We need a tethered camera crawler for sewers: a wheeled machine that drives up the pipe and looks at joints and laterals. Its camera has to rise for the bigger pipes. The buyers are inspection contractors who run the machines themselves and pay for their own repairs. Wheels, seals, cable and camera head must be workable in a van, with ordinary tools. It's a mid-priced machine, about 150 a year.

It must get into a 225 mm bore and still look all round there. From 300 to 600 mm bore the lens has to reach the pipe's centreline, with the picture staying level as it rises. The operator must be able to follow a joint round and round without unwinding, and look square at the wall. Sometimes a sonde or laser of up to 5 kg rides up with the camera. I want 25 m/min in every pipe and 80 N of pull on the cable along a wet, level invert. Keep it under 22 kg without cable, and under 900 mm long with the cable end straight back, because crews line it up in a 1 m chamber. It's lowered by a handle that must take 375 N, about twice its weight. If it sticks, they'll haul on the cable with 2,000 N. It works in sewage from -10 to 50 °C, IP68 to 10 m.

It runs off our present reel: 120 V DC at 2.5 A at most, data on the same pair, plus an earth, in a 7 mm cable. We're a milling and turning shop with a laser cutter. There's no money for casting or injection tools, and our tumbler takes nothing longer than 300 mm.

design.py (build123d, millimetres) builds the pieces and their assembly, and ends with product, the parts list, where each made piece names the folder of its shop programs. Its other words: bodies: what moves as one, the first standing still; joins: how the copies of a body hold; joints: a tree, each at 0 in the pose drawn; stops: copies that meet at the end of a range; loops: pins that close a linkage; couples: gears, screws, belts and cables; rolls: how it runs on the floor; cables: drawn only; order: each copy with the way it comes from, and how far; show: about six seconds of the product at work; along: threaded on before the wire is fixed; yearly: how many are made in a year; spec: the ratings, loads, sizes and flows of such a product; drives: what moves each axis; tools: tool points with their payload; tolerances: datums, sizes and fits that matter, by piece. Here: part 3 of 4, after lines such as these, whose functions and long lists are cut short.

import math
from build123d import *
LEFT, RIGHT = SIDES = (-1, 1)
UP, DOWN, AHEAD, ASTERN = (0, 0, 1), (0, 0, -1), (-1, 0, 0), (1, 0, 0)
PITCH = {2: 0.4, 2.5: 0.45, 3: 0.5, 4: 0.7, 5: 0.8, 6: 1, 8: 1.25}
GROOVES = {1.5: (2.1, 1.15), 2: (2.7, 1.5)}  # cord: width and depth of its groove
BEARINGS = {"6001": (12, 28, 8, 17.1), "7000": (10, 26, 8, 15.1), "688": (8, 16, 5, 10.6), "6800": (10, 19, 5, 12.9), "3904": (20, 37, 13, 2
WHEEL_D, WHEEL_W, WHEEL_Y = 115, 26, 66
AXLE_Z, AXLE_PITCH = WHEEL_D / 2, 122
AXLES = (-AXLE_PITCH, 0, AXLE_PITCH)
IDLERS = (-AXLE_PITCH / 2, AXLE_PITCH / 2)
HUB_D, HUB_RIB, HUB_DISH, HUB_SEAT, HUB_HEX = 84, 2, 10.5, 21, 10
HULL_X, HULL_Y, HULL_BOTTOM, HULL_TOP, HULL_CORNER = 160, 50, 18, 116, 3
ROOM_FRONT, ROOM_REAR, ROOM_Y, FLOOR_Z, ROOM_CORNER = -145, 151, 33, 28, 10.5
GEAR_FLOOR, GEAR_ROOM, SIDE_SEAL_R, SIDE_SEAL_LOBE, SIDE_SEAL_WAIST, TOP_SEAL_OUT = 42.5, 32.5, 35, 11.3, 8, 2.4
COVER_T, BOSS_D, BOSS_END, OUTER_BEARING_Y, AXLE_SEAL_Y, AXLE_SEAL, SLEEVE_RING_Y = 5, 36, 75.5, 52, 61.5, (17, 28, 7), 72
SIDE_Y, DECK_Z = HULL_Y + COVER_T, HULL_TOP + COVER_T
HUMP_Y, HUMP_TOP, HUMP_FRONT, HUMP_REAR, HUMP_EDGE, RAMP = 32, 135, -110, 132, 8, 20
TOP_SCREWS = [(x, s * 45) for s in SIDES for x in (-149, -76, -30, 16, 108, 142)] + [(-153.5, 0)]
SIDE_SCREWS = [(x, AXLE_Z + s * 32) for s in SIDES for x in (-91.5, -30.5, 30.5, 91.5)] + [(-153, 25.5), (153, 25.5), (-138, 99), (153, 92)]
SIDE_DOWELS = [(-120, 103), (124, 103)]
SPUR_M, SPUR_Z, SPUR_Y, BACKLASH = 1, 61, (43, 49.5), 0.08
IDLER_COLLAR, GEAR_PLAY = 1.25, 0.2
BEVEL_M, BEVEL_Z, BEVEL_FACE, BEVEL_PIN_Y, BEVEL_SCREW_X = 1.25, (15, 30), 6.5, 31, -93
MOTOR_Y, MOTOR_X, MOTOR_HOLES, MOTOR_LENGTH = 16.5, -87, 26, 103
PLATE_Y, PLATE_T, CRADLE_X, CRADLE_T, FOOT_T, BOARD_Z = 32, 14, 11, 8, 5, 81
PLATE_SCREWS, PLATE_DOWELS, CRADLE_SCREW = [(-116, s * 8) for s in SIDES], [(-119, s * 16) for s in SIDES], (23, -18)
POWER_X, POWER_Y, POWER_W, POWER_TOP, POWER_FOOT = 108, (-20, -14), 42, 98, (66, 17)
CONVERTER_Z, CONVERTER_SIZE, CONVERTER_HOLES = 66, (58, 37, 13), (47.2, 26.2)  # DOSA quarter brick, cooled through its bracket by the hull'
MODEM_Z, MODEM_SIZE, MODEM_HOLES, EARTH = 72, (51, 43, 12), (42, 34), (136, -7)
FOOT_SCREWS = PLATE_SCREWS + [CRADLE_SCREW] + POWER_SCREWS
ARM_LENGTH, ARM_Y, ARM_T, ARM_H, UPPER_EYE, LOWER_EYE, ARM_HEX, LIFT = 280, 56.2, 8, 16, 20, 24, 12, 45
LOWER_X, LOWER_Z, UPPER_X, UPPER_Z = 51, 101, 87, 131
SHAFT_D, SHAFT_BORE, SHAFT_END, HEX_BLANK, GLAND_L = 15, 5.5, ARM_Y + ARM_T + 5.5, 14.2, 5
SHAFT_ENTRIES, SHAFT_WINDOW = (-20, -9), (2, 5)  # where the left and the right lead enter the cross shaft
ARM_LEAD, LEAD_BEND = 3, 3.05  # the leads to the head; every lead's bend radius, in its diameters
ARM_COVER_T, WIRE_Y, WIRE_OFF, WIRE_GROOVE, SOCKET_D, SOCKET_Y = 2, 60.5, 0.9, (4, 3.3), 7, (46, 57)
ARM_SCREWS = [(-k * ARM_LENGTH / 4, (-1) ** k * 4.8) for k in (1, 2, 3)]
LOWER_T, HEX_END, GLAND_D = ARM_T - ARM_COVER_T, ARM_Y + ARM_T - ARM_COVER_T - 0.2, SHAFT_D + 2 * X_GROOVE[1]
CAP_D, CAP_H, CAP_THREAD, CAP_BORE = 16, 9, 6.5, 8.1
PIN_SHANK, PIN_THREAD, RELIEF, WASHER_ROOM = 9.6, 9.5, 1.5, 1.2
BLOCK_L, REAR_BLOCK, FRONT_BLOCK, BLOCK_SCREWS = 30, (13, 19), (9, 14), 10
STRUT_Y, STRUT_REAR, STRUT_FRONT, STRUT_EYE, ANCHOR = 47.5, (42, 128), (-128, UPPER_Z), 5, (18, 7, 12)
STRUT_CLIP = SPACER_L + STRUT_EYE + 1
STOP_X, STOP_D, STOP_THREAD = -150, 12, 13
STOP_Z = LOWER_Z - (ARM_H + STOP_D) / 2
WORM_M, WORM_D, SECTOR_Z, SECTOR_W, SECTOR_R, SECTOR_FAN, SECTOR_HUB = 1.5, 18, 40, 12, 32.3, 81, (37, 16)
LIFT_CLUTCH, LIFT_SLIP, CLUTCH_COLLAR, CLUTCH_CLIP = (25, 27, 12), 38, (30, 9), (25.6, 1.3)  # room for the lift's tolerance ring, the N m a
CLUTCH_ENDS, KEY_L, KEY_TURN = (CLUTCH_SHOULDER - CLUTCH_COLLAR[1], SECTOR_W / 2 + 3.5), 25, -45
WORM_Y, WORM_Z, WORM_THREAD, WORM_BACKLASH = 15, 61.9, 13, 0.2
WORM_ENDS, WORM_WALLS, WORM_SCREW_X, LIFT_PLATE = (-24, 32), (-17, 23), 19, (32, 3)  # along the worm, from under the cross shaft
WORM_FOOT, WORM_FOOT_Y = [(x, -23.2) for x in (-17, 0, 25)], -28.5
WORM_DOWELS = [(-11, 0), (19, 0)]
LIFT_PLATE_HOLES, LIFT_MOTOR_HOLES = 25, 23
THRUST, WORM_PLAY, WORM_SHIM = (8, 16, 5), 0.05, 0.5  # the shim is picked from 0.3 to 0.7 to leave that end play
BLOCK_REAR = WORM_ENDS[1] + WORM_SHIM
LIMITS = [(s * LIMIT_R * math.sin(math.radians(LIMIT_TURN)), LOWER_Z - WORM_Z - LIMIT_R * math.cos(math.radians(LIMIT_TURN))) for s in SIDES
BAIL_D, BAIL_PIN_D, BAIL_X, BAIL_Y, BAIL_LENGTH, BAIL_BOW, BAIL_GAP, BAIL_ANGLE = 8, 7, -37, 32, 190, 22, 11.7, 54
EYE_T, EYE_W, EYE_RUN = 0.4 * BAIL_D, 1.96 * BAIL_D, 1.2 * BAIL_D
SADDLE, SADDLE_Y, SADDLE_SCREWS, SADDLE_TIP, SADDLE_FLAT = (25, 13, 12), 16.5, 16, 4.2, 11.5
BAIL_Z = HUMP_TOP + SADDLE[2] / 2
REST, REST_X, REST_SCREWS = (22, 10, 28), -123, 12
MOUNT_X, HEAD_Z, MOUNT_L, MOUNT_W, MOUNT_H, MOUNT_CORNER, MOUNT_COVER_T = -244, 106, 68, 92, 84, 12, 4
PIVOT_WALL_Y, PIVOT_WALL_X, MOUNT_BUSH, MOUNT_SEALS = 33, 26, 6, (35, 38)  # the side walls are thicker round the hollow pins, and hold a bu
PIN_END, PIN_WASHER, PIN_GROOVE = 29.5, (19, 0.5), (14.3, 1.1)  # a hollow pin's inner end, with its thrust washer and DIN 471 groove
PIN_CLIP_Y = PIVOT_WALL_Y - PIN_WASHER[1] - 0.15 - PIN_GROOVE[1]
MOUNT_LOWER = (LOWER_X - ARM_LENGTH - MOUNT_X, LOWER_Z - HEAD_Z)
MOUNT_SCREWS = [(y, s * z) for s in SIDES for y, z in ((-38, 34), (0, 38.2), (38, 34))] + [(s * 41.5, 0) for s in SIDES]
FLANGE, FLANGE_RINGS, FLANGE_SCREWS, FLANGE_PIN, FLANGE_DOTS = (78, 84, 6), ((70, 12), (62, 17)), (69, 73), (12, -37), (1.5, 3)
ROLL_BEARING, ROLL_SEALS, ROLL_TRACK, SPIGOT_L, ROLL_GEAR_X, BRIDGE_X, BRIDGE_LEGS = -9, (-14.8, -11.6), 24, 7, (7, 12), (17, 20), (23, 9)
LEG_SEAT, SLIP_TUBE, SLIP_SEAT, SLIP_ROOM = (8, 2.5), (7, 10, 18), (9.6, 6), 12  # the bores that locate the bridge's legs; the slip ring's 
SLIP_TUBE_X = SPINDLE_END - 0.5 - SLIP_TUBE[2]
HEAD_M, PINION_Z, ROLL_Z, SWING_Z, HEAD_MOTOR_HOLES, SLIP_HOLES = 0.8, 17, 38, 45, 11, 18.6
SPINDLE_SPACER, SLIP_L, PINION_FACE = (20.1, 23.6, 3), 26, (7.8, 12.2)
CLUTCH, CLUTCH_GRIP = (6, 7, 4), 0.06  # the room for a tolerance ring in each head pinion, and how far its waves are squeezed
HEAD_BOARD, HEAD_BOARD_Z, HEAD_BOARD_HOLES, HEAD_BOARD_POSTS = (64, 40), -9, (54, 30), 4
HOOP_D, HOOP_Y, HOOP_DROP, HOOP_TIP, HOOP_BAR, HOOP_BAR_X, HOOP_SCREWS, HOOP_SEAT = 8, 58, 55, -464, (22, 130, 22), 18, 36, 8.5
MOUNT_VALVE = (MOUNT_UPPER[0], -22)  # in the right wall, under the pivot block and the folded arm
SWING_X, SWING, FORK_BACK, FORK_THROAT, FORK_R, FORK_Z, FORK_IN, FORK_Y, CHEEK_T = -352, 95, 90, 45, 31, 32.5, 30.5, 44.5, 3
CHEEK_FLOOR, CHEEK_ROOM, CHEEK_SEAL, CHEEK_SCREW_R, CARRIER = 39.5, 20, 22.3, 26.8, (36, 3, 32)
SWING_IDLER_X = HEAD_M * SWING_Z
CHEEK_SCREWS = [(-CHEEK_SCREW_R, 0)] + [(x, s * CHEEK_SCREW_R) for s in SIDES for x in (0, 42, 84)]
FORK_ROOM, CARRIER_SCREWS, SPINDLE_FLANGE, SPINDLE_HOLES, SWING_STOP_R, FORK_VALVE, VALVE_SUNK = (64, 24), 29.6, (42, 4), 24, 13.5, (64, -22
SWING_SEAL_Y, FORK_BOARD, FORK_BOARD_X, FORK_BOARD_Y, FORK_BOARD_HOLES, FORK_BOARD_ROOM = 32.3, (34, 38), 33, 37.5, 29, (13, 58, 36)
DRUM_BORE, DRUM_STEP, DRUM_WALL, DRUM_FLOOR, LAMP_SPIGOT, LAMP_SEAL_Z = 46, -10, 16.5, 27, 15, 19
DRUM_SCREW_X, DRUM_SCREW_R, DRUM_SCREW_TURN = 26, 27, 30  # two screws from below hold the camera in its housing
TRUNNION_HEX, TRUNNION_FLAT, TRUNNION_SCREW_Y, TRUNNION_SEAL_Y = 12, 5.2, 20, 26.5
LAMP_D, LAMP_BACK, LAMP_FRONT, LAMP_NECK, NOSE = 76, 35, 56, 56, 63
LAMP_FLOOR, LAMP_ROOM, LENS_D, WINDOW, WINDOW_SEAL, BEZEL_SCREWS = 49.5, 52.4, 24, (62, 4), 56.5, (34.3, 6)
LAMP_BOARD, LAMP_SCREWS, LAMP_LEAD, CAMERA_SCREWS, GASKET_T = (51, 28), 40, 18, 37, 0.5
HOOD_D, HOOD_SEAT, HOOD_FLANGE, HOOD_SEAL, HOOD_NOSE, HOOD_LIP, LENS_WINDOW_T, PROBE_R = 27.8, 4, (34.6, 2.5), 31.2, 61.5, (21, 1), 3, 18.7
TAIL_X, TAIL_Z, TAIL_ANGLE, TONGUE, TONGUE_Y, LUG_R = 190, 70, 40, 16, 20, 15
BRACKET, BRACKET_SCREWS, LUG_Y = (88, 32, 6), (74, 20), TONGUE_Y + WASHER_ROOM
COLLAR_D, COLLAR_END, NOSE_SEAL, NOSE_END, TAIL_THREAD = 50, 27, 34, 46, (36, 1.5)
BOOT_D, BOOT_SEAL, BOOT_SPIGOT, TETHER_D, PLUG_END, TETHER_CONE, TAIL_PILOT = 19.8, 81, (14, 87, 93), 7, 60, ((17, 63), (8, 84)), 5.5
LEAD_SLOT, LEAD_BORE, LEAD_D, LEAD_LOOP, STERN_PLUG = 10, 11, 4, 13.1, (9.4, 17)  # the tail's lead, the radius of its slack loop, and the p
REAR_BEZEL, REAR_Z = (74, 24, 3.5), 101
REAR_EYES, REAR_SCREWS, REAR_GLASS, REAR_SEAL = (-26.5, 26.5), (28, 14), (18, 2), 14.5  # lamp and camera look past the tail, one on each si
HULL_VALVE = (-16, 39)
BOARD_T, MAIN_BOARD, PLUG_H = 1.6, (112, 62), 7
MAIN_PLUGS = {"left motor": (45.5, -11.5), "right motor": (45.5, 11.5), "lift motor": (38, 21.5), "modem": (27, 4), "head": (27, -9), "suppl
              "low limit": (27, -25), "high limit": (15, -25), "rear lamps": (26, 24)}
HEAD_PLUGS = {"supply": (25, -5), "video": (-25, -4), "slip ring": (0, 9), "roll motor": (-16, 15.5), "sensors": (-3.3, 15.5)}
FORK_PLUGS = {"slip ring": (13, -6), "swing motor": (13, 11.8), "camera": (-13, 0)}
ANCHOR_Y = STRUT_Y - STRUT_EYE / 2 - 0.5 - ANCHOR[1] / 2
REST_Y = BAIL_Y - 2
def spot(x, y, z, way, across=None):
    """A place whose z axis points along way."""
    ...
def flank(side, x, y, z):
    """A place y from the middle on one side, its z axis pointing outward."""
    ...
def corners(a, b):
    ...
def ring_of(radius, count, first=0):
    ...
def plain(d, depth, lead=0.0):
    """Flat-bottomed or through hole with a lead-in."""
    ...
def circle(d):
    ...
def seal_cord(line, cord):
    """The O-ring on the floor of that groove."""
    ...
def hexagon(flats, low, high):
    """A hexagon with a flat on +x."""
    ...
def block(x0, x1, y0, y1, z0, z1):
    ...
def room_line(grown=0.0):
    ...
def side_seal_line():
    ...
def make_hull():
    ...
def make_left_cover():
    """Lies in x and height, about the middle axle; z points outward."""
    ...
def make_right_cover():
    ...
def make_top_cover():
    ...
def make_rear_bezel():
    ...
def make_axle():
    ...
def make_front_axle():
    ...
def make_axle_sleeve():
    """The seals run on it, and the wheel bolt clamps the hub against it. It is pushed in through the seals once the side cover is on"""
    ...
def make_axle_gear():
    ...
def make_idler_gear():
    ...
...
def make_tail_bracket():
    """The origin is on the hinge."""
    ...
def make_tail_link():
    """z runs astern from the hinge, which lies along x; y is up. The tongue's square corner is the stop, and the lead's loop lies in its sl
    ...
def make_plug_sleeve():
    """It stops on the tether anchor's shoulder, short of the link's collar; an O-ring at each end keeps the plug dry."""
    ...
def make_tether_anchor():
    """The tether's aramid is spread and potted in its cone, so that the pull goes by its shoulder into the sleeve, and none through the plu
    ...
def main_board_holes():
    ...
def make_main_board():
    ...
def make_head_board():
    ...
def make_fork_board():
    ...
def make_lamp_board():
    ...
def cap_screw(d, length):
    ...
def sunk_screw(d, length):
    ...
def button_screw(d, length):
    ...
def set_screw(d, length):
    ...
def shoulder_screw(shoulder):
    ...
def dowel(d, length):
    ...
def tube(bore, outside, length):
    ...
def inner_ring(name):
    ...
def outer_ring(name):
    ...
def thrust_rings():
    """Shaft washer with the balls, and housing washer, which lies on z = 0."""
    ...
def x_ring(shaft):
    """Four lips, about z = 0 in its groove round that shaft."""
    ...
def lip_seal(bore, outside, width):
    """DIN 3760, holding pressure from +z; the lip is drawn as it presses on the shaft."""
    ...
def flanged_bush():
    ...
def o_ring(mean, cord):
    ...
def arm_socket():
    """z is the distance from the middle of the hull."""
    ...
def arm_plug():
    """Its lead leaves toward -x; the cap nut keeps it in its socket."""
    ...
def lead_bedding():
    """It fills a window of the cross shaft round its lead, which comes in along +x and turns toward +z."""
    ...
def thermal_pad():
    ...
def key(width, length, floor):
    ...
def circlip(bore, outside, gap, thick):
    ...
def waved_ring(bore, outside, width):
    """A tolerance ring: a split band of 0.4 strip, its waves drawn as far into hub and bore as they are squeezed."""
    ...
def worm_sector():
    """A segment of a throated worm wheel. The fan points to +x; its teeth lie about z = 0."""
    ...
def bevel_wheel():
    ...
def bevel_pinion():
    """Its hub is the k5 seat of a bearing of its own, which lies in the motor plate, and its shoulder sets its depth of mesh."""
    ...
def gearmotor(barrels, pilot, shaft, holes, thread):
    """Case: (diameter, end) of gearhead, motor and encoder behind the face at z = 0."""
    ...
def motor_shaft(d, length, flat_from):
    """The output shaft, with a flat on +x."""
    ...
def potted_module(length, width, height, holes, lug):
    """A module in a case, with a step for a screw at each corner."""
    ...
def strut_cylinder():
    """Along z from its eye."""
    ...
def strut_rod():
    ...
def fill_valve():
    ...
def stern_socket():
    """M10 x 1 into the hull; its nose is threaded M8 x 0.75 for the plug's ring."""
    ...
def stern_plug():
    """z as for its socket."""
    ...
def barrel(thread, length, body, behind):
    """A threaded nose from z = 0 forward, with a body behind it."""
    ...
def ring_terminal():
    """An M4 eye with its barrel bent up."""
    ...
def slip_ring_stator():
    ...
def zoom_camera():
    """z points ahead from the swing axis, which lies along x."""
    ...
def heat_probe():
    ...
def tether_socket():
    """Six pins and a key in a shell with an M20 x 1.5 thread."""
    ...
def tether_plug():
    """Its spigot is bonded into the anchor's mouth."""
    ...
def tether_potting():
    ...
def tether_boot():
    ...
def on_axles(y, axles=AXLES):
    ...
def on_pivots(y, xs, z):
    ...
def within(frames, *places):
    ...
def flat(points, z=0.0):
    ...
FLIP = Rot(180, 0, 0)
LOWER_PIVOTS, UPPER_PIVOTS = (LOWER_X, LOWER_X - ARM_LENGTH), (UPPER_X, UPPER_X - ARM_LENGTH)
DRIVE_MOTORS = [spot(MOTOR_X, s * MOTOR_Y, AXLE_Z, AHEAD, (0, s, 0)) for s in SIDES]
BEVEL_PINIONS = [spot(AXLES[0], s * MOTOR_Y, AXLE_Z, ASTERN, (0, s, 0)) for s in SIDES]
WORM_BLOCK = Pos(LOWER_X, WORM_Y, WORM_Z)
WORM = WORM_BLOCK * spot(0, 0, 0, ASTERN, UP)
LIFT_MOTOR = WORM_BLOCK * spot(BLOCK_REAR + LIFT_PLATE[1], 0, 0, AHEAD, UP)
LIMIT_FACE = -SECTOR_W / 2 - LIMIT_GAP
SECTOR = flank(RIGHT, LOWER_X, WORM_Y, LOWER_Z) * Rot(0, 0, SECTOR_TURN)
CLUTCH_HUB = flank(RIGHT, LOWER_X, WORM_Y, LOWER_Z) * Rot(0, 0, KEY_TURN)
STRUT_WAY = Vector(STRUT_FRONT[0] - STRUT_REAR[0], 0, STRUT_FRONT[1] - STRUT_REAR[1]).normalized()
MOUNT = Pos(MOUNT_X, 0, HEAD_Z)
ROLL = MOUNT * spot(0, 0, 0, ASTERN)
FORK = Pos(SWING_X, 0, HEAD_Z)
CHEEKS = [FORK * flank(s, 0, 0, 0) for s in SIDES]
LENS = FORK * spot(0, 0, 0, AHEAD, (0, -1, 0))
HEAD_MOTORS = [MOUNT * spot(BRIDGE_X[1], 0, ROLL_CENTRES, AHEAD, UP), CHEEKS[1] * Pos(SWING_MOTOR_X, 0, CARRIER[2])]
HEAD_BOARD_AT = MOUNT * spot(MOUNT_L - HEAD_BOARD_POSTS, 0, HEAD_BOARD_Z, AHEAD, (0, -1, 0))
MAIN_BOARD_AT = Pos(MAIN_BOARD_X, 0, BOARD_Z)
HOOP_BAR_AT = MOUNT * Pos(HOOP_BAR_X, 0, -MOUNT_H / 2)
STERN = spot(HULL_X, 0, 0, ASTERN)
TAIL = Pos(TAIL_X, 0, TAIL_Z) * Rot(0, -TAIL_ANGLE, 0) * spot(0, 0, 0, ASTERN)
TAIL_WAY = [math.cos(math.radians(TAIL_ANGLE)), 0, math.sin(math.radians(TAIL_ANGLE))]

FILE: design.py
CONVERTER, MODEM = spot(POWER_X, POWER_Y[1], CONVERTER_Z, (0, 1, 0), UP), spot(POWER_X, POWER_Y[0], MODEM_Z, (0, -1, 0), UP)
GLANDS = on_pivots(SIDE_Y, LOWER_PIVOTS[:1], LOWER_Z) + on_pivots(MOUNT_W / 2, LOWER_PIVOTS[1:], LOWER_Z)
ARM_ENDS = on_pivots(0, LOWER_PIVOTS[:1], LOWER_Z) + within(on_pivots(0, LOWER_PIVOTS[1:], LOWER_Z), Rot(0, 0, 180))
STRUT_SPACERS = within(on_pivots(ARM_Y, STRUT_FRONT[:1], STRUT_FRONT[1]), FLIP)
FORK_BOARD_AT = CHEEKS[0] * Pos(FORK_BOARD_X, 0, FORK_BOARD_Y)
THRUST_AT = WORM * Pos(0, 0, -WORM_THREAD - THRUST[2])
DRIVE_MOTOR_HOLES, LIFT_MOTOR_SCREWS, HEAD_MOTOR_SCREWS = ring_of(MOTOR_HOLES / 2, 4, 45), ring_of(LIFT_MOTOR_HOLES / 2, 4), ring_of(HEAD_MOTOR_HOLES / 2, 2, 90)


def copies(shape, places):
    return [shape.moved(place) for place in places]


if __name__ == "__main__":
    assembly = Compound(children=[
        Pos() * make_hull(),  # Hull-1
        flank(LEFT, 0, HULL_Y, AXLE_Z) * make_left_cover(),  # Left side cover-1
        spot(0, HULL_Y, AXLE_Z, (0, 1, 0), AHEAD) * make_right_cover(),  # Right side cover-1
        *copies(seal_cord(side_seal_line(), 2), [flank(LEFT, 0, HULL_Y, 0), flank(LEFT, 0, -HULL_Y + 1, 0)]),  # Side cover O-ring
        *copies(sunk_screw(4, 12), [flank(s, x, SIDE_Y, z) for s in SIDES for x, z in SIDE_SCREWS]),  # Side cover screw
        *copies(dowel(4, 10), [flank(s, x, HULL_Y - 6, z) for s in SIDES for x, z in SIDE_DOWELS] + flat([(LOWER_X + x, WORM_Y + y) for x, y in WORM_DOWELS], FLOOR_Z - 6) + [CHEEKS[1] * Pos(SWING_IDLER_X, 0, CHEEK_FLOOR - 5.5)] + flat(PLATE_DOWELS, FLOOR_Z - 6)),  # Dowel
        Pos() * make_top_cover(),  # Top cover-1
        Pos(0, 0, HULL_TOP) * seal_cord(room_line(TOP_SEAL_OUT), 2),  # Top cover O-ring-1
        *copies(sunk_screw(4, 12), flat(TOP_SCREWS, DECK_Z)),  # Top cover screw
        *copies(make_front_axle(), on_axles(0, AXLES[:1])),  # Front axle
        *copies(make_axle(), on_axles(0, AXLES[1:])),  # Axle
        *copies(block(3.5, 7.5, -2, 2, 0, 6), on_axles(GEAR_FLOOR)),  # Axle key
        *copies(make_axle_gear(), on_axles(GEAR_FLOOR)),  # Axle gear
        *copies(inner_ring("6001"), on_axles(GEAR_FLOOR - 8) + on_axles(OUTER_BEARING_Y)),  # Axle bearing inner ring
        *copies(outer_ring("6001"), on_axles(GEAR_FLOOR - 8) + on_axles(OUTER_BEARING_Y)),  # Axle bearing outer ring
        *copies(lip_seal(*AXLE_SEAL), within(on_axles(AXLE_SEAL_Y + 7), FLIP) + on_axles(AXLE_SEAL_Y + 7)),  # Axle lip seal
        *copies(make_axle_sleeve(), on_axles(0)),  # Axle sleeve
        *copies(o_ring(12 + 2 * GROOVES[1.5][1] - 1.5, 1.5), on_axles(SLEEVE_RING_Y)),  # Sleeve O-ring
        *copies(make_idler_pin(), on_axles(GEAR_FLOOR, IDLERS)),  # Idler pin
        *copies(make_idler_gear(), on_axles(SPUR_Y[0], IDLERS)),  # Idler gear
        *copies(inner_ring("688"), on_axles(GEAR_FLOOR + IDLER_COLLAR, IDLERS)),  # Small bearing inner ring
        *copies(outer_ring("688"), on_axles(GEAR_FLOOR + IDLER_COLLAR, IDLERS)),  # Small bearing outer ring
        *copies(tube(8.1, 10, 1), on_axles(GEAR_FLOOR + IDLER_COLLAR + 5, IDLERS)),  # Idler spacer
        *copies(make_hub(), on_axles(WHEEL_Y)),  # Wheel hub
        *copies(make_tyre(), on_axles(WHEEL_Y)),  # Tyre
        *copies(make_wheel_washer(), on_axles(WHEEL_Y + HUB_SEAT)),  # Wheel washer
        *copies(sunk_screw(6, 16), on_axles(WHEEL_Y + HUB_SEAT + 5)),  # Wheel bolt
        *copies(bevel_wheel(), on_axles(MOTOR_Y, AXLES[:1])),  # Bevel wheel
        *copies(tube(1.8, 3, 20), [spot(AXLES[0] - 10, s * BEVEL_PIN_Y, AXLE_Z, ASTERN) for s in SIDES]),  # Bevel cross pin
        *copies(bevel_pinion(), BEVEL_PINIONS),  # Bevel pinion
        *copies(set_screw(3, 3), within(BEVEL_PINIONS, spot(5.5, 0, BEVEL_SCREW_X - AXLES[0], ASTERN))),  # Shaft set screw
        *copies(inner_ring("6800"), within(DRIVE_MOTORS, Pos(0, 0, PLATE_T - 5))),  # Pinion bearing inner ring
        *copies(outer_ring("6800"), within(DRIVE_MOTORS, Pos(0, 0, PLATE_T - 5))),  # Pinion bearing outer ring
        *copies(gearmotor([(32, 36), (31, 93), (22, MOTOR_LENGTH)], (20, 3), 6, DRIVE_MOTOR_HOLES, (3, 10)), DRIVE_MOTORS),  # Drive gearmotor
        *copies(motor_shaft(6, 22, 3.2), DRIVE_MOTORS),  # Drive gearmotor shaft
        *copies(button_screw(3, 20), within(DRIVE_MOTORS, *flat(DRIVE_MOTOR_HOLES, PLATE_T))),  # Drive motor screw
        spot(MOTOR_X, 0, AXLE_Z, ASTERN) * make_motor_plate(),  # Motor plate-1
        spot(CRADLE_X, 0, AXLE_Z, ASTERN) * make_motor_cradle(),  # Motor cradle-1
        *copies(cap_screw(4, 10), flat(FOOT_SCREWS, FLOOR_Z + FOOT_T)),  # Foot screw
        *copies(sunk_screw(4, 10), flat([(LOWER_X + x, WORM_Y + y) for x, y in WORM_FOOT], FLOOR_Z + FOOT_T)),  # Floor screw
        MAIN_BOARD_AT * make_main_board(),  # Main board-1
        *copies(cap_screw(3, 8), within([MAIN_BOARD_AT], *flat(main_board_holes(), BOARD_T))),  # Main board screw
        Pos() * make_power_bracket(),  # Power bracket-1
        CONVERTER * potted_module(*CONVERTER_SIZE, CONVERTER_HOLES, 5),  # Converter-1
        *copies(cap_screw(3, 10), within([CONVERTER], *flat(corners(*CONVERTER_HOLES), 5))),  # Converter screw
        Pos(*EARTH, FLOOR_Z) * ring_terminal(),  # Earth terminal-1
        Pos(*EARTH, FLOOR_Z + 0.8) * cap_screw(4, 6),  # Earth screw-1
        MODEM * potted_module(*MODEM_SIZE, MODEM_HOLES, 3),  # Line modem-1
        *copies(cap_screw(3, 8), within([MODEM], *flat(corners(*MODEM_HOLES), 3))),  # Modem screw
        WORM_BLOCK * make_worm_block(),  # Worm block-1
        WORM * make_worm(),  # Worm-1
        WORM * spot(7.5, 0, WORM_SCREW_X, ASTERN) * set_screw(5, 5),  # Worm set screw-1
        WORM * Pos(0, 0, WORM_ENDS[1] - 8) * inner_ring("7000"),  # Worm bearing inner ring-1
        WORM * Pos(0, 0, WORM_ENDS[1] - 8) * outer_ring("7000"),  # Worm bearing outer ring-1
        THRUST_AT * thrust_rings()[0],  # Thrust bearing inner ring-1
        THRUST_AT * thrust_rings()[1],  # Thrust bearing outer ring-1
        WORM * Pos(0, 0, WORM_ENDS[0]) * tube(8.04, 10, 5),  # Worm bush-1
        WORM * Pos(0, 0, WORM_ENDS[1]) * tube(19, 25.9, WORM_SHIM),  # Worm shim-1
        WORM * Pos(0, 0, BLOCK_REAR) * make_lift_motor_plate(),  # Lift motor plate-1
        *copies(cap_screw(3, 8), within([WORM], *flat(corners(LIFT_PLATE_HOLES, LIFT_PLATE_HOLES), BLOCK_REAR + LIFT_PLATE[1]))),  # Lift plate screw
        LIFT_MOTOR * gearmotor([(28, 24), (27.6, 56), (20, 62)], (16, 2), 6, LIFT_MOTOR_SCREWS, (2.5, 7)),  # Lift gearmotor-1
        LIFT_MOTOR * motor_shaft(6, 20, 5),  # Lift gearmotor shaft-1
        *copies(sunk_screw(2.5, 8), within([LIFT_MOTOR], *flat(LIFT_MOTOR_SCREWS, LIFT_PLATE[1]))),  # Lift motor screw
        *copies(barrel(5, 18, 4.6, 6), [WORM_BLOCK * spot(x, LIMIT_FACE - 18, z, (0, 1, 0)) for x, z in LIMITS]),  # Limit switch
        *copies(hexagon(7, 0, 2.5) - plain(5, 2.5).moved(Pos(0, 0, 2.5)), [WORM_BLOCK * flank(LEFT, x, LIFT_PLATE[0] / 2 + 2, z) for x, z in LIMITS]),  # Limit switch nut
        SECTOR * worm_sector(),  # Worm sector-1

        CLUTCH_HUB * make_clutch_hub(),  # Clutch hub-1
        CLUTCH_HUB * Pos(0, 0, (SECTOR_W - SECTOR_HUB[1] - LIFT_CLUTCH[2]) / 2) * waved_ring(*LIFT_CLUTCH),  # Lift tolerance ring-1
        CLUTCH_HUB * Pos(0, 0, SECTOR_W / 2 + 0.05) * circlip(CLUTCH_CLIP[0], 32, 4, 1.2),  # Clutch circlip-1
        CLUTCH_HUB * Pos(0, 0, CLUTCH_ENDS[0]) * key(5, KEY_L, 4.5),  # Sector key-1
        *copies(set_screw(4, 5), [CLUTCH_HUB * spot(14.5, 0, CLUTCH_ENDS[0] + CLUTCH_COLLAR[1] / 2, ASTERN)] + [HOOP_BAR_AT * spot(x, y, -HOOP_BAR[2], DOWN) for x, y in corners(10, 2 * HOOP_Y)]),  # Set screw
        flank(RIGHT, LOWER_X, 0, LOWER_Z) * make_cross_shaft(),  # Cross shaft-1
        *copies(lead_bedding(), [spot(LOWER_X, y, LOWER_Z, (0, s, 0)) for s, y in zip(SIDES, SHAFT_ENTRIES)]),  # Lead bedding
        *copies(tube(SHAFT_D, 17, 15), on_pivots(HULL_Y - 15, LOWER_PIVOTS[:1], LOWER_Z)),  # Cross shaft bush
        *copies(tube(SHAFT_D, 17, MOUNT_BUSH), within(GLANDS[2:], Pos(0, 0, -MOUNT_BUSH))),  # Mount bush
        *copies(x_ring(SHAFT_D), within(GLANDS[:2], Pos(0, 0, 1 - GLAND_L), Pos(0, 0, -1)) + within(ARM_ENDS[2:], *[Pos(0, 0, y) for y in MOUNT_SEALS])),  # Lift X-ring
        *copies(tube(SHAFT_D + 0.1, GLAND_D - 0.1, 1), within(GLANDS[:2], Pos(0, 0, -3))),  # Back-up ring
        *copies(tube(SHAFT_D + 0.1, 24, 1), GLANDS),  # Thrust washer
        *copies(make_hollow_pin(), ARM_ENDS[2:]),  # Hollow pin
        *copies(tube(SHAFT_D + 0.1, *PIN_WASHER), within(ARM_ENDS[2:], Pos(0, 0, PIVOT_WALL_Y - PIN_WASHER[1]))),  # Inner thrust washer
        *copies(circlip(PIN_GROOVE[0], 18.7, 3, 1), within(ARM_ENDS[2:], Pos(0, 0, PIN_CLIP_Y + 0.05) * Rot(0, 0, 180))),  # Pin circlip
        *copies(make_lower_arm(), on_pivots(ARM_Y, LOWER_PIVOTS[:1], LOWER_Z)),  # Lower arm
        *copies(arm_socket(), ARM_ENDS),  # Arm socket
        *copies(arm_plug(), ARM_ENDS),  # Arm plug
        *copies(make_arm_cover(), on_pivots(ARM_Y + LOWER_T, LOWER_PIVOTS[:1], LOWER_Z)),  # Arm cover
        *copies(sunk_screw(2.5, 6), within(ARM_ENDS[:2], *flat(ARM_SCREWS, ARM_Y + ARM_T))),  # Arm cover screw
        *copies(make_cap_nut(), on_pivots(ARM_Y + ARM_T, LOWER_PIVOTS, LOWER_Z)),  # Cap nut
        *copies(make_arm_stop(), on_pivots(SIDE_Y, [STOP_X], STOP_Z)),  # Arm stop
        *copies(make_upper_arm(), on_pivots(ARM_Y, UPPER_PIVOTS[:1], UPPER_Z)),  # Upper arm
        *copies(flanged_bush(), on_pivots(ARM_Y - 1, UPPER_PIVOTS, UPPER_Z) + on_pivots(LUG_Y - 1, [TAIL_X], TAIL_Z)),  # Flanged bush
        *copies(make_pivot_pin(), on_pivots(SIDE_Y, UPPER_PIVOTS, UPPER_Z)),  # Pivot pin
        *copies(make_tail_pin(), on_pivots(TONGUE_Y - TAIL_PILOT, [TAIL_X], TAIL_Z)),  # Tail pin
        *copies(make_rear_pivot_block(), [Pos(UPPER_X, s * (SIDE_Y - REAR_BLOCK[0] / 2), DECK_Z) for s in SIDES]),  # Rear pivot block
        *copies(sunk_screw(4, 12), [spot(UPPER_X + i * BLOCK_SCREWS, s * (SIDE_Y - REAR_BLOCK[0] / 2), HULL_TOP, DOWN) for s in SIDES for i in SIDES]),  # Rear block screw
        *copies(make_front_pivot_block(), on_pivots(MOUNT_W / 2, UPPER_PIVOTS[1:], UPPER_Z)),  # Front pivot block
        *copies(sunk_screw(4, 16), on_pivots(SIDE_Y, [UPPER_PIVOTS[1] + i * BLOCK_SCREWS for i in SIDES], UPPER_Z)),  # Front block screw
        *copies(make_strut_anchor(), [Pos(STRUT_REAR[0], s * ANCHOR_Y, DECK_Z) for s in SIDES]),  # Strut anchor
        *copies(sunk_screw(3, 10), [spot(STRUT_REAR[0] + i * 5.5, s * ANCHOR_Y, HULL_TOP, DOWN) for s in SIDES for i in SIDES]),  # Anchor screw
        *copies(strut_cylinder(), [spot(STRUT_REAR[0], s * STRUT_Y, STRUT_REAR[1], tuple(STRUT_WAY), (STRUT_WAY.Z, 0, -STRUT_WAY.X)) for s in SIDES]),  # Gas strut cylinder
        *copies(strut_rod(), [spot(STRUT_FRONT[0], s * STRUT_Y, STRUT_FRONT[1], tuple(-STRUT_WAY), (STRUT_WAY.Z, 0, -STRUT_WAY.X)) for s in SIDES]),  # Gas strut rod
        *copies(tube(5.05, 7, STRUT_EYE), [flank(s, x, STRUT_Y - STRUT_EYE / 2, z) for s in SIDES for x, z in (STRUT_REAR, STRUT_FRONT)]),  # Strut bush
        *copies(shoulder_screw(6), on_pivots(ANCHOR_Y + ANCHOR[1] / 2, STRUT_REAR[:1], STRUT_REAR[1])),  # Rear strut screw
        *copies(make_strut_spacer(), STRUT_SPACERS),  # Strut spacer
        *copies(circlip(4, 9, 3.3, 0.7), within(STRUT_SPACERS, Pos(0, 0, STRUT_CLIP + 0.05))),  # Strut clip
        Pos(BAIL_X, 0, BAIL_Z) * Rot(0, -BAIL_ANGLE, 0) * make_bail(),  # Bail-1
        *copies(make_bail_pin(), on_pivots(0, [BAIL_X], BAIL_Z)),  # Bail pin
        *copies(cap_screw(5, 10), on_pivots(BAIL_Y + EYE_T / 2, [BAIL_X], BAIL_Z)),  # Bail screw
        *copies(make_bail_saddle(), [spot(BAIL_X, s * SADDLE_Y, HUMP_TOP, UP, (s, 0, 0)) for s in SIDES]),  # Bail saddle
        *copies(make_bail_pad(), on_pivots(BAIL_GAP, [BAIL_X], BAIL_Z)),  # Bail friction pad
        *copies(sunk_screw(3, 16), flat([(BAIL_X + x, y) for x, y in corners(SADDLE_SCREWS, 2 * SADDLE_Y)], HUMP_TOP + SADDLE[2])),  # Saddle screw
        *copies(make_bail_rest(), [Pos(REST_X, s * REST_Y, DECK_Z) for s in SIDES]),  # Bail rest
        *copies(cap_screw(3, 30), flat([(REST_X + x, y) for x, y in corners(REST_SCREWS, 2 * REST_Y)], DECK_Z + REST[2] - 3.2)),  # Rest screw
        MOUNT * make_mount(),  # Camera mount-1
        ROLL * Pos(0, 0, MOUNT_L) * make_mount_cover(),  # Mount cover-1
        ROLL * Pos(0, 0, MOUNT_L) * seal_cord(mount_seal_line(), 1.5),  # Mount cover O-ring-1
        *copies(button_screw(3, 10), within([ROLL], *flat(MOUNT_SCREWS, MOUNT_L + MOUNT_COVER_T))),  # Mount cover screw
        HEAD_BOARD_AT * make_head_board(),  # Head board-1
        *copies(cap_screw(2.5, 6), within([HEAD_BOARD_AT], *flat(corners(*HEAD_BOARD_HOLES), BOARD_T))),  # Head board screw
        HOOP_BAR_AT * make_hoop_bar(),  # Hoop bar-1
        *copies(cap_screw(4, 20), [HOOP_BAR_AT * spot(0, s * HOOP_SCREWS / 2, 8 - HOOP_BAR[2], DOWN) for s in SIDES]),  # Hoop bar screw
        Pos(HOOP_TIP + HOOP_Y, 0, HEAD_Z - HOOP_DROP) * make_hoop(),  # Guard hoop-1
        *copies(fill_valve(), [STERN * Pos(*HULL_VALVE), MOUNT * flank(RIGHT, MOUNT_VALVE[0], MOUNT_W / 2, MOUNT_VALVE[1]), FORK * spot(*FORK_VALVE, VALVE_SUNK - FORK_Z, DOWN)]),  # Fill valve
        ROLL * make_roll_flange(),  # Roll flange-1
        ROLL * FLIP * seal_cord(flange_seal_line(), 1.5),  # Flange O-ring-1
        *copies(cap_screw(4, 12), within([ROLL * FLIP], *flat(corners(*FLANGE_SCREWS), FLANGE[2]))),  # Flange screw
        ROLL * Pos(*FLANGE_PIN, -4) * dowel(3, 10),  # Locating pin-1
        *copies(x_ring(ROLL_TRACK), [ROLL * Pos(0, 0, z) for z in ROLL_SEALS]),  # Roll X-ring
        ROLL * Pos(0, 0, ROLL_BEARING + BEARINGS["3904"][2] + 0.05) * circlip(32, 38.9, 8, 1.5),  # Bore circlip-1
        ROLL * Pos(0, 0, ROLL_BEARING) * inner_ring("3904"),  # Roll bearing inner ring-1
        ROLL * Pos(0, 0, ROLL_BEARING) * outer_ring("3904"),  # Roll bearing outer ring-1
        ROLL * make_spindle(),  # Roll spindle-1
        ROLL * Pos(0, 0, ROLL_GEAR_X[0] - SPINDLE_SPACER[2]) * make_spindle_spacer(),  # Spindle spacer-1
        ROLL * Pos(0, 0, ROLL_GEAR_X[0]) * Rot(0, 0, 90) * key(3, 4, 8.2),  # Spindle key-1
        ROLL * Pos(0, 0, ROLL_GEAR_X[0]) * Rot(0, 0, 90) * make_roll_gear(),  # Roll gear-1
        ROLL * Pos(0, 0, ROLL_GEAR_X[1] + 0.05) * circlip(19, 23.5, 3, 1.2),  # Spindle circlip-1
        *copies(sunk_screw(3, 10), within([ROLL], *flat(corners(SPINDLE_HOLES, SPINDLE_HOLES), SWING_X + FORK_BACK - MOUNT_X))),  # Spindle screw
        FORK * spot(FORK_BACK - SPINDLE_FLANGE[1], 0, 0, ASTERN) * seal_cord(circle(17.5), 1.5),  # Spindle O-ring-1
        ROLL * make_roll_bridge(),  # Roll bridge-1
        *copies(cap_screw(3, 20), [ROLL * Pos(s * BRIDGE_LEGS[0], BRIDGE_LEGS[1], BRIDGE_X[1]) for s in SIDES]),  # Bridge screw
        ROLL * Pos(0, 0, BRIDGE_X[1]) * slip_ring_stator(),  # Slip ring stator-1
        ROLL * Pos(0, 0, BRIDGE_X[1] - 11) * dowel(7.94, 15.9),  # Slip ring rotor-1
        ROLL * Pos(0, 0, SLIP_TUBE_X) * tube(*SLIP_TUBE),  # Slip ring coupling-1
        *copies(cap_screw(2, 5), [ROLL * Pos(s * SLIP_HOLES / 2, 0, BRIDGE_X[1] + 2.5) for s in SIDES]),  # Slip ring screw
        *copies(gearmotor([(16, 20), (15.4, 42), (15, 47)], (6, 1.5), 3, HEAD_MOTOR_SCREWS, (2, 4.5)), HEAD_MOTORS),  # Head gearmotor
        *copies(motor_shaft(3, 12, 3), HEAD_MOTORS),  # Head gearmotor shaft
        *copies(sunk_screw(2, 6), within(HEAD_MOTORS, *flat(HEAD_MOTOR_SCREWS, 3))),  # Head motor screw
        *copies(make_pinion_hub(), HEAD_MOTORS),  # Pinion hub
        *copies(tube(CLUTCH[0] - CLUTCH_GRIP, CLUTCH[1] + CLUTCH_GRIP, CLUTCH[2]), within(HEAD_MOTORS, Pos(0, 0, PINION_FACE[0] + 0.2))),  # Tolerance ring
        *copies(make_head_pinion(), HEAD_MOTORS),  # Head pinion
        *copies(set_screw(2.5, 3), within(HEAD_MOTORS, spot(4, 0, 5.5, ASTERN))),  # Pinion set screw
        FORK * make_fork(),  # Fork-1
        *copies(make_cheek_cover(), within(CHEEKS, Pos(0, 0, FORK_Y))),  # Cheek cover
        *copies(seal_cord(cheek_line(CHEEK_SEAL), 1.5), within(CHEEKS, Pos(0, 0, FORK_Y))),  # Cheek O-ring
        *copies(sunk_screw(3, 8), within(CHEEKS, *flat(CHEEK_SCREWS, FORK_Y + CHEEK_T))),  # Cheek screw
        FORK_BOARD_AT * make_fork_board(),  # Fork board-1
        *copies(cap_screw(2.5, 5), [FORK_BOARD_AT * Pos(0, s * FORK_BOARD_HOLES / 2, BOARD_T) for s in SIDES]),  # Fork board screw
        HEAD_MOTORS[1] * make_motor_carrier(),  # Motor carrier-1
        *copies(cap_screw(3, 8), [HEAD_MOTORS[1] * Pos(0, s * CARRIER_SCREWS / 2, CARRIER[1]) for s in SIDES]),  # Carrier screw
        *copies(x_ring(12), within(CHEEKS, Pos(0, 0, SWING_SEAL_Y))),  # Swing X-ring
        *copies(inner_ring("6801"), within(CHEEKS, Pos(0, 0, CHEEK_FLOOR - 5))),  # Swing bearing inner ring
        *copies(outer_ring("6801"), within(CHEEKS, Pos(0, 0, CHEEK_FLOOR - 5))),  # Swing bearing outer ring
        CHEEKS[0] * make_wire_trunnion(),  # Wire trunnion-1
        CHEEKS[1] * make_drive_trunnion(),  # Drive trunnion-1
        *copies(o_ring(12 + 2 * GROOVES[1.5][1] - 1.5, 1.5), within(CHEEKS, Pos(0, 0, TRUNNION_SEAL_Y))),  # Trunnion O-ring
        *copies(set_screw(4, 5), within(CHEEKS, spot(-TRUNNION_FLAT - 5, 0, TRUNNION_SCREW_Y, AHEAD))),  # Trunnion set screw
        CHEEKS[1] * Pos(0, 0, CHEEK_FLOOR + 0.5) * make_swing_gear(),  # Swing gear-1
        CHEEKS[1] * Pos(-SWING_STOP_R, 0, CHEEK_FLOOR - 1.5) * dowel(3, 6),  # Swing stop pin-1
        CHEEKS[1] * Pos(SWING_IDLER_X, 0, CHEEK_FLOOR + 0.5) * make_swing_idler(),  # Swing idler gear-1
        CHEEKS[1] * make_drum(),  # Camera housing-1
        LENS * make_lamp_housing(),  # Lamp housing-1
        LENS * Pos(0, 0, LAMP_SEAL_Z) * o_ring(DRUM_BORE - 2 * GROOVES[1.5][1] + 1.5, 1.5),  # Lamp housing O-ring-1
        *copies(cap_screw(3, 8), within(CHEEKS[1:], *drum_screws(DRUM_SCREW_R))),  # Lamp housing screw
        LENS * zoom_camera(),  # Zoom camera-1
        *copies(cap_screw(2.5, 6), [LENS * spot(s * CAMERA_SCREWS / 2, 0, LAMP_SPIGOT - 2, DOWN) for s in SIDES]),  # Camera screw
        LENS * spot(0, -PROBE_R, LAMP_SPIGOT, DOWN) * heat_probe(),  # Heat probe-1
        LENS * Pos(0, 0, LAMP_FLOOR) * thermal_pad(),  # Lamp thermal pad-1
        LENS * Pos(0, 0, LAMP_FLOOR + GASKET_T) * make_lamp_board(),  # Lamp board-1
        *copies(cap_screw(2.5, 6), [LENS * Pos(s * LAMP_SCREWS / 2, 0, LAMP_FLOOR + GASKET_T + BOARD_T) for s in SIDES]),  # Lamp board screw
        LENS * Pos(0, 0, LAMP_FRONT) * seal_cord(circle(WINDOW_SEAL), 1.5),  # Window O-ring-1
        LENS * make_lens_hood(),  # Lens hood-1
        LENS * Pos(0, 0, LAMP_FRONT) * seal_cord(circle(HOOD_SEAL), 1.5),  # Hood O-ring-1
        LENS * Pos(0, 0, HOOD_NOSE - HOOD_LIP[1] - LENS_WINDOW_T) * Solid.make_cylinder(LENS_D / 2, LENS_WINDOW_T),  # Lens window-1
        LENS * Pos(0, 0, LAMP_FRONT) * tube(HOOD_D + 0.2, *WINDOW),  # Front window-1
        LENS * Pos(0, 0, LAMP_FRONT + WINDOW[1]) * tube(LAMP_ROOM + 2.5, WINDOW[0], GASKET_T),  # Window gasket-1
        LENS * Pos(0, 0, LAMP_FRONT) * make_bezel(),  # Front bezel-1
        *copies(sunk_screw(2.5, 12), within([LENS], *flat(ring_of(*BEZEL_SCREWS), NOSE))),  # Front bezel screw
        STERN * Pos(0, REAR_Z) * make_rear_bezel(),  # Rear bezel-1
        *copies(sunk_screw(3, 8), within([STERN * Pos(0, REAR_Z)], *flat(corners(*REAR_SCREWS), REAR_BEZEL[2]))),  # Rear bezel screw
        *copies(Solid.make_cylinder(REAR_GLASS[0] / 2, REAR_GLASS[1]), [STERN * Pos(y, REAR_Z) for y in REAR_EYES]),  # Rear window
        *copies(seal_cord(circle(REAR_SEAL), 1.5), [STERN * Pos(y, REAR_Z) for y in REAR_EYES]),  # Rear window O-ring
        spot(ROOM_REAR - 0.5, REAR_EYES[1], REAR_Z, ASTERN) * barrel(10, 9, 8.6, 14),  # Rear camera-1
        spot(ROOM_REAR - 0.5, REAR_EYES[0], REAR_Z, ASTERN) * barrel(10, 9, 8.6, 8),  # Rear lamp-1
        STERN * Pos(0, TAIL_Z) * stern_socket(),  # Stern socket-1
        STERN * Pos(0, TAIL_Z) * stern_plug(),  # Stern plug-1
        Pos(TAIL_X, 0, TAIL_Z) * make_tail_bracket(),  # Tail bracket-1
        *copies(cap_screw(5, 16), within([STERN * Pos(0, TAIL_Z)], *flat(corners(*BRACKET_SCREWS), BRACKET[2]))),  # Tail bracket screw
        *copies(o_ring(20.5, 1.5), on_pivots(TONGUE_Y + WASHER_ROOM / 2, [TAIL_X], TAIL_Z)),  # Tail friction ring
        TAIL * make_tail_link(),  # Tail link-1
        TAIL * Pos(0, 0, COLLAR_END + 2 + GROOVES[2][0] / 2) * o_ring(39, 2),  # Tail O-ring-1
        TAIL * Pos(0, 0, NOSE_END) * tether_socket(),  # Tether socket-1
        TAIL * Pos(0, 0, NOSE_END) * tether_plug(),  # Tether plug-1
        TAIL * make_tether_anchor(),  # Tether anchor-1
        TAIL * tether_potting(),  # Tether potting-1
        TAIL * tether_boot(),  # Tether boot-1
        TAIL * Pos(0, 0, BOOT_SEAL) * o_ring(BOOT_D + 2 * GROOVES[2][1] - 2, 2),  # Boot O-ring-1
        TAIL * make_plug_sleeve(),  # Plug sleeve-1
    ])


# ---------------------------------------------------------------- the product

ALUMINIUM, STAINLESS, WET_STAINLESS = "aluminium 6061-T6", "stainless steel 304", "stainless steel 316"
DARK, BRIGHT, PALE = "#2d2325 anodised", "stainless steel", "aluminium"


def n(piece, *numbers):
    return [f"{piece}-{k}" for k in numbers or (1,)]


def every(piece, count):
    return n(piece, *range(1, count + 1))


def made(material, finish, *names, **more):
    return {name: {"folder": name.lower().replace(" ", "_"), "material": material, "finish": finish, **more} for name in names}


def bought(what, *names, **more):
    return {name: {"bought": what, **more} for name in names}


def screws(what, *names):
    return bought(what, *names, material=STAINLESS, finish=BRIGHT)


def hardened(what, name):
    return bought(what, name, material="alloy steel 42CrMo4", finish="blackened steel")


def rubber(what, name):
    return bought(what, name, material="rubber NBR", finish="black rubber")


def polymer(what, name):
    return bought(what, name, material="acetal (POM)", finish="dark grey plastic")


def thread(d, pitch, start, end, male=True):
    return {"male": male, "d": d, "pitch": pitch, "from": list(start), "to": list(end)}


def along_z(d, pitch, start, end, male=True):
    return thread(d, pitch, (0, 0, start), (0, 0, end), male)


def face_threads(d, depth, holes):
    return [thread(d, PITCH[d], (x, y, 0), (x, y, -depth), False) for x, y in holes]


def joined(how, firsts, seconds):
    return [[a, b, how] for a, b in zip(firsts, seconds * len(firsts) if len(seconds) == 1 else seconds)]


def hinge(name, on, at, axis, moves=None, **more):
    return {"name": name, "type": "hinge", "on": on, "moves": moves or name, "at": list(at), "axis": list(axis), **more}


def put(names, way=None, travel=None, **more):
    return {"put": [names] if isinstance(names, str) else names, **({"from": list(way), "travel": travel} if way else {}), **more}


def group(name, *steps):
    return {"group": name, "steps": list(steps)}


def bearing(name, k):
    return [f"{name} inner ring-{k}", f"{name} outer ring-{k}"]


def lead(d, *runs):
    """A cable along runs of (body, corners); each corner is rounded to a little over three diameters."""
    through = []
    for body, path in runs:
        path = [Vector(p) for p in path]
        ways = [(b - a).normalized() for a, b in zip(path, path[1:])]
        points = [(path[0], ways[0])]
        for corner, before, after in zip(path[1:], ways, ways[1:]):
            back = LEAD_BEND * d * math.tan(math.radians(before.get_angle(after)) / 2)
            points += [(corner - before * back, before), (corner + after * back, after)]
        for point, way in points + [(path[-1], ways[-1])]:
            if not through or math.dist(through[-1][1], tuple(point)) > 0.3:
                through.append([body, [round(v, 2) for v in point], [round(v, 3) for v in way]])
    return {"d": d, "finish": "black rubber", "through": through}


def at(place, *points):
    return [tuple((place * Pos(*p)).position) for p in points]


def down_to(plug, height):
    """From that height down into a plug of the main board."""
    x, y = MAIN_PLUGS[plug]
    return at(MAIN_BOARD_AT, (x, y, height - BOARD_Z), (x, y, BOARD_T + PLUG_H))


def head_plug(plug, before=0, aside=0):
    x, y = HEAD_PLUGS[plug]
    return at(HEAD_BOARD_AT, (x + aside, y, BOARD_T + PLUG_H + before))


def along_arm(side):
    """From plug to plug in the groove of one lower arm."""
    rear, front = LOWER_PIVOTS
    return ("lower arms", [(rear - ARM_HEX / 2 + 0.1, side * WIRE_Y, LOWER_Z), (front + ARM_HEX / 2 - 0.1, side * WIRE_Y, LOWER_Z)])


def into_shaft(side):
    """Through its window in the cross shaft to the socket on one side."""
    entry = SHAFT_ENTRIES[side > 0]
    return ("lower arms", [(LOWER_X - 9, entry, LOWER_Z), (LOWER_X + WIRE_OFF, entry, LOWER_Z), (LOWER_X + WIRE_OFF, side * SOCKET_Y[0], LOWER_Z)])


def into_mount(side, plug):
    """From a hollow pin's socket to the head board, with a loop that lets the mount's cover come off."""
    x, z = MOUNT_LOWER
    return [("lower arms", at(MOUNT, (x, side * SOCKET_Y[0], z), (x, side * (PIN_END + 2), z))),
            ("mount", at(MOUNT, (x, side * (PIN_END - 0.5), z), (x, side * 19.5, z), (20, side * 20, -29.5), (26, side * 3, -29.5), (46, side * 3, -29.5)) + head_plug(plug, 9.4) + head_plug(plug))]


def tail_lead():
    """From the stern plug to the tether socket, by a full loop under the hinge that crosses itself there. The loop takes up the swing: its radius only goes from 13.2 (level) to 12.4 (upright)."""
    swing, aside, steps = math.radians(TAIL_ANGLE), LEAD_D / 2 + 0.3, 8
    x, z, around = TAIL_X + LEAD_LOOP * math.tan(swing / 2), TAIL_Z - LEAD_LOOP, 2 * math.pi - swing
    points = [("hull", (HULL_X + STERN_PLUG[1], 0, TAIL_Z), ASTERN), ("hull", (TAIL_X, aside, TAIL_Z), ASTERN)]
    for k in range(steps + 1):
        turn, cross = k * around / steps, k * math.pi / steps
        way = Vector(math.cos(turn), -aside * math.sin(cross) * math.pi / (around * LEAD_LOOP), -math.sin(turn)).normalized()
        points.append(("hull", (x + LEAD_LOOP * math.sin(turn), aside * math.cos(cross), z + LEAD_LOOP * math.cos(turn)), way))
    points += [("tail", point, TAIL_WAY) for point in at(TAIL, (-aside, 0, 6), (0, 0, NOSE_END - 20), (0, 0, NOSE_END - 11))]
    return {"d": LEAD_D, "finish": "black rubber", "through": [[body, [round(v, 2) for v in point], [round(v, 3) for v in way]] for body, point, way in points]}


def fork_plug(plug, beyond=0):
    x, y = FORK_PLUGS[plug]
    return at(FORK_BOARD_AT, (x + math.copysign(4 + beyond, x), y, BOARD_T + 3))


def out(side):
    return (0, side, 0)


def inward(side):
    return (0, -side, 0)


NAMES = {LEFT: "left", RIGHT: "right"}
STATIONS = ("front", "middle", "rear")
SIDE_COVERS = n("Left side cover") + n("Right side cover")
TRUNNIONS = n("Wire trunnion") + n("Drive trunnion")
ALL_AXLES = ["Front axle-1", "Axle-1", "Axle-2", "Front axle-2", "Axle-3", "Axle-4"]
WHEELS = [f"{NAMES[s]} {station} wheel" for s in SIDES for station in STATIONS]
WHEEL_JOINTS = [name if k % 3 else name.replace("front wheel", "drive") for k, name in enumerate(WHEELS)]
IDLER_NAMES = [f"{NAMES[s]} {station} idler" for s in SIDES for station in STATIONS[::2]]
BOTH = list(enumerate(SIDES, 1))

# Every screw, pivot pin, stud and cap nut, and the barrels of rear camera and lamp, are set with medium thread lock; the hardened set screws all lie in dry rooms.
pieces = {
    **made(ALUMINIUM, DARK, "Top cover", "Camera mount", "Mount cover", "Hoop bar", "Fork", "Lamp housing", "Tail bracket", "Left side cover", "Right side cover", "Camera housing", "Lens hood"),
    **made(ALUMINIUM, DARK, "Hull", threads=[thread(6, 1, *[(STOP_X, s * y, STOP_Z) for y in (HULL_Y, SIDE_Y - STOP_THREAD - 1.5)], False) for s in SIDES]),
    **made(ALUMINIUM, DARK, "Tail link", threads=[along_z(*TAIL_THREAD, NOSE_END, NOSE_SEAL + 2.5), *[thread(8, 1, (s * (TONGUE_Y - TAIL_PILOT), 0, 0), (s * (TONGUE_Y - TAIL_PILOT - PIN_THREAD), 0, 0), False) for s in SIDES]]),
    **made(ALUMINIUM, PALE, "Wheel hub", "Roll flange", "Motor plate", "Motor cradle", "Power bracket", "Worm block", "Roll bridge", "Motor carrier"),
    **made("aluminium 7075-T6", PALE, "Lift motor plate"),
    **made(STAINLESS, BRIGHT, "Lower arm", "Arm cover", "Cheek cover", "Bail", "Guard hoop"),
    **made(STAINLESS, BRIGHT, "Upper arm", threads=[thread(8, 1, *[(STRUT_FRONT[0] - UPPER_X, 0, z) for z in (0, ARM_T)], False)]),
    **made("stainless steel 303", BRIGHT, "Idler pin", "Pinion hub", "Head pinion", "Spindle spacer"),
    **made(WET_STAINLESS, BRIGHT, "Front axle", "Axle", "Axle sleeve", "Wheel washer", "Strut anchor", "Bail pin", "Bail saddle", "Bail rest", "Roll spindle", "Wire trunnion", "Drive trunnion", "Front bezel", "Rear bezel", "Tether anchor"),
    **made(WET_STAINLESS, BRIGHT, "Strut spacer", threads=[along_z(8, 1, -ARM_T, -RELIEF)]),
    **made(WET_STAINLESS, BRIGHT, "Cross shaft", threads=[along_z(12, 1, s * SHAFT_END, s * (ARM_Y + ARM_T)) for s in SIDES]),
    **made(WET_STAINLESS, BRIGHT, "Hollow pin", threads=[along_z(12, 1, SHAFT_END, ARM_Y + ARM_T)]),
    **made(WET_STAINLESS, BRIGHT, "Cap nut", threads=[along_z(12, 1, 0, CAP_THREAD, False)]),
    **made(WET_STAINLESS, BRIGHT, "Pivot pin", "Tail pin", threads=[along_z(8, 1, -PIN_THREAD, -RELIEF)]),
    **made(WET_STAINLESS, BRIGHT, "Arm stop", threads=[along_z(6, 1, -STOP_THREAD, -RELIEF)]),
    **made(WET_STAINLESS, BRIGHT, "Rear pivot block", threads=[thread(8, 1, *[(0, s * REAR_BLOCK[0] / 2, UPPER_Z - DECK_Z) for s in SIDES], False)]),
    **made(WET_STAINLESS, BRIGHT, "Front pivot block", threads=[along_z(8, 1, FRONT_BLOCK[0], 0, False)]),
    **made(WET_STAINLESS, BRIGHT, "Plug sleeve", threads=[along_z(*TAIL_THREAD, NOSE_SEAL + 0.5, NOSE_END + 2.5, False)]),
    **made("alloy steel 42CrMo4", "steel", "Axle gear", "Idler gear", "Worm", "Clutch hub"),
    **made("brass C360", "brass", "Roll gear", "Swing gear", "Swing idler gear"),
    **made("rubber NBR", "black rubber", "Tyre", "Bail friction pad"),
    **made("FR4", "green plastic", "Main board", "Head board", "Fork board", "Lamp board"),

    **screws("ISO10642 M4x12", "Side cover screw", "Top cover screw", "Rear block screw"),
    **screws("ISO10642 M4x10", "Floor screw"), **screws("ISO10642 M4x16", "Front block screw"), **screws("ISO10642 M6x16", "Wheel bolt"),
    **screws("ISO10642 M3x10", "Anchor screw", "Spindle screw"), **screws("ISO10642 M3x16", "Saddle screw"),
    **screws("ISO10642 M3x8", "Cheek screw", "Rear bezel screw"), **screws("ISO10642 M2.5x6", "Arm cover screw"), **screws("ISO4762 M4x6", "Earth screw"),
    **screws("ISO10642 M2.5x8", "Lift motor screw"), **screws("ISO10642 M2.5x12", "Front bezel screw"), **screws("ISO10642 M2x6", "Head motor screw"),
    **screws("ISO4762 M3x8", "Main board screw", "Modem screw", "Lift plate screw", "Carrier screw", "Lamp housing screw"), **screws("ISO4762 M3x10", "Converter screw"),
    **screws("ISO7380 M3x20", "Drive motor screw"), **screws("ISO4762 M3x30", "Rest screw"), **screws("ISO4762 M3x20", "Bridge screw"),
    **screws("ISO4762 M2.5x6", "Head board screw", "Camera screw", "Lamp board screw"), **screws("ISO4762 M2.5x5", "Fork board screw"), **screws("ISO4762 M2x5", "Slip ring screw"),
    **screws("ISO4762 M4x10", "Foot screw"), **screws("ISO4762 M4x12", "Flange screw"), **screws("ISO4762 M4x20", "Hoop bar screw"), **screws("ISO4762 M5x16", "Tail bracket screw"), **screws("ISO4762 M5x10", "Bail screw"), **screws("ISO7380 M3x10", "Mount cover screw"),
    **screws("ISO4026 M4x5", "Set screw"), **hardened("ISO4026 M3x3", "Shaft set screw"), **hardened("ISO4026 M4x5", "Trunnion set screw"),
    **hardened("ISO4026 M5x5", "Worm set screw"), **hardened("ISO4026 M2.5x3", "Pinion set screw"),
    **screws("ISO2338 4x10", "Dowel"), **screws("ISO2338 3x10", "Locating pin"), **hardened("hardened dowel ISO 8734 3 x 6", "Swing stop pin"),
    **bought("spring pin ISO 8752 3 x 20", "Bevel cross pin", material="spring steel"),
    **bought("shim ring 8 x 10 x 1", "Idler spacer", material=STAINLESS, finish=BRIGHT),  # between the idler's bearing and the side cover, it keeps the gear off the cover
    **bought("shoulder screw 5 x 6, M4", "Rear strut screw", material=STAINLESS, finish=BRIGHT, threads=[along_z(4, 0.7, 0, -6)]),
    # The axle and spindle keys and the mount bushes are cut down from the next stock length and listed at their fitted one
    **bought("parallel key DIN 6885 B 4 x 4 x 6", "Axle key", material="steel C45"), **bought("parallel key DIN 6885 5 x 5 x 25", "Sector key", material="steel C45"),
    **bought("parallel key DIN 6885 3 x 3 x 4", "Spindle key", material="steel C45"),
    **bought("circlip DIN 472 37 x 1.5", "Bore circlip", material="spring steel", flexible=True), **bought("circlip DIN 471 20 x 1.2", "Spindle circlip", material="spring steel", flexible=True),
    **bought("circlip DIN 471 15 x 1", "Pin circlip", material="spring steel", flexible=True), **bought("circlip DIN 471 27 x 1.2", "Clutch circlip", material="spring steel", flexible=True),
    **bought("shim ring DIN 988 19 x 26 x 0.5", "Worm shim", material="spring steel"),
    # The lift's clutch holds head and payload (27 N m) and slips below the motor's 45 N m; each one is tried on the bench, in grease, and must slip between 34 and 42.
    # A push of 170 N down on the raised head folds it without power, and driving down to the low switch slips it back. A knock from ahead slips it upward, for 9 degrees, until the struts' ends.
    **bought(f"tolerance ring 25 x 27 x 12, split, slips at {LIFT_SLIP} N m", "Lift tolerance ring", material="stainless spring steel 301", finish=BRIGHT, grams=3.1, flexible=True),
    **bought("DIN6799 4", "Strut clip", material="stainless spring steel 301", finish=BRIGHT, flexible=True),
    **bought("tolerance ring 6 x 7 x 4, slips at 0.7 N m", "Tolerance ring", material="stainless spring steel 301", finish=BRIGHT, grams=0.2),
    **{f"{name} {ring} ring": {"bought": f"BEARING {size}"} for name, size in (("Axle bearing", "6001"), ("Small bearing", "688"), ("Pinion bearing", "6800"), ("Swing bearing", "6801")) for ring in ("inner", "outer")},
    **{f"{name} {ring} ring": {"bought": what, "material": "bearing steel 100Cr6", "finish": "steel", "grams": grams} for name, what, rings in (
        ("Worm bearing", "angular contact ball bearing 7000, 10 x 26 x 8", (6, 13)), ("Thrust bearing", "thrust ball bearing F8-16M, 8 x 16 x 5", (2.5, 1.5)),
        ("Roll bearing", "double-row angular contact ball bearing 3904, 20 x 37 x 13", (18, 32))) for ring, grams in zip(("inner", "outer"), rings)},
    # Every shaft is sealed both ways: each axle by two lips, back to back with grease between, and the slow shafts by X-rings in grease.
    # Hull, mount and head are filled with nitrogen at 1 bar, which keeps them dry and shows a leak; no seal depends on it.
    **rubber("pressure shaft seal 17 x 28 x 7, to 5 bar, stainless spring", "Axle lip seal"), **rubber("O-ring 11.5 x 1.5 NBR", "Sleeve O-ring"), **rubber("O-ring 30 x 1.5 NBR", "Hood O-ring"),
    **rubber("X-ring 15 x 1.78 NBR", "Lift X-ring"), **rubber("X-ring 24 x 1.78 NBR", "Roll X-ring"), **rubber("X-ring 12 x 1.78 NBR", "Swing X-ring"),
    **bought("PTFE back-up ring 15 x 18 x 1", "Back-up ring", material="PTFE", finish="white plastic"),
    **rubber("O-ring 250 x 2 NBR", "Side cover O-ring"), **rubber("O-ring 226 x 2 NBR", "Top cover O-ring"), **rubber("O-ring 82 x 1.5 NBR", "Mount cover O-ring"), **rubber("O-ring 66 x 1.5 NBR", "Flange O-ring"),
    **rubber("O-ring 16 x 1.5 NBR", "Spindle O-ring"), **rubber("O-ring 82 x 1.5 NBR, cheek", "Cheek O-ring"), **rubber("O-ring 43 x 1.5 NBR", "Lamp housing O-ring"), **rubber("O-ring 55 x 1.5 NBR", "Window O-ring"),
    **rubber("O-ring 13 x 1.5 NBR", "Rear window O-ring"), **rubber("O-ring 37 x 2 NBR", "Tail O-ring"), **rubber("O-ring 19 x 1.5 NBR", "Tail friction ring"),
    **rubber("O-ring 11.5 x 1.5 NBR, trunnion", "Trunnion O-ring"), **rubber("O-ring 19 x 2 NBR", "Boot O-ring"),
    **rubber("flat gasket 55 x 62 x 0.5 NBR", "Window gasket"), **bought("thermal pad 0.5 mm, 3 W/mK, insulating", "Lamp thermal pad", material="silicone", finish="grey rubber"),
    # The slip ring's rotor floats: only this soft tube turns it, so the spindle's end float and run-out don't load its bearings, and it pulls out by hand.
    **bought("silicone tube 7 x 10, 18 long", "Slip ring coupling", material="silicone", finish="grey rubber"),
    **bought("silicone sealant, neutral cure, 0.1 ml", "Lead bedding", material="silicone", finish="grey rubber"),  # keeps each lead off its window's edges as the cross shaft turns
    **polymer("polymer plain bush 8 x 10 x 5", "Worm bush"), **polymer("polymer thrust washer 15 x 19 x 0.5", "Inner thrust washer"),
    **polymer("polymer plain bush 5 x 7 x 5", "Strut bush"), **polymer("polymer plain bush 15 x 17 x 15", "Cross shaft bush"), **polymer("polymer plain bush 15 x 17 x 6", "Mount bush"), **polymer("polymer flanged bush 10 x 12 x 9", "Flanged bush"), **polymer("polymer thrust washer 15 x 24 x 1", "Thrust washer"),
    **bought("bevel gear module 1.25, 30 teeth, hardened", "Bevel wheel", material="case-hardening steel 16MnCr5", finish="blackened steel", grams=41),
    **bought("bevel gear module 1.25, 15 teeth, ground 10 mm hub, 6 mm D-bore, hardened", "Bevel pinion", material="case-hardening steel 16MnCr5", finish="blackened steel", grams=13,
             threads=[thread(3, 0.5, *[(r, 0, BEVEL_SCREW_X - AXLES[0]) for r in (5, 2.52)], False)]),
    # The worm wheel's throated teeth are hobbed by a gear cutter, like the bevel gears'; it comes cut to a segment, with an H7 bore.
    **bought("throated worm wheel segment, module 1.5, 40 teeth to the turn, right hand, CuSn12", "Worm sector", material="phosphor bronze", finish="bronze", grams=115),
    **bought(DRIVE_MOTOR := "DC gear motor 32 mm, 24 V 60 W 5900 rpm, planetary 33:1, 2.7 N m, with encoder and suppression", "Drive gearmotor", finish="steel", grams=470, threads=face_threads(3, 10, DRIVE_MOTOR_HOLES)),
    **bought(DRIVE_MOTOR, "Drive gearmotor shaft", finish="steel", grams=6),
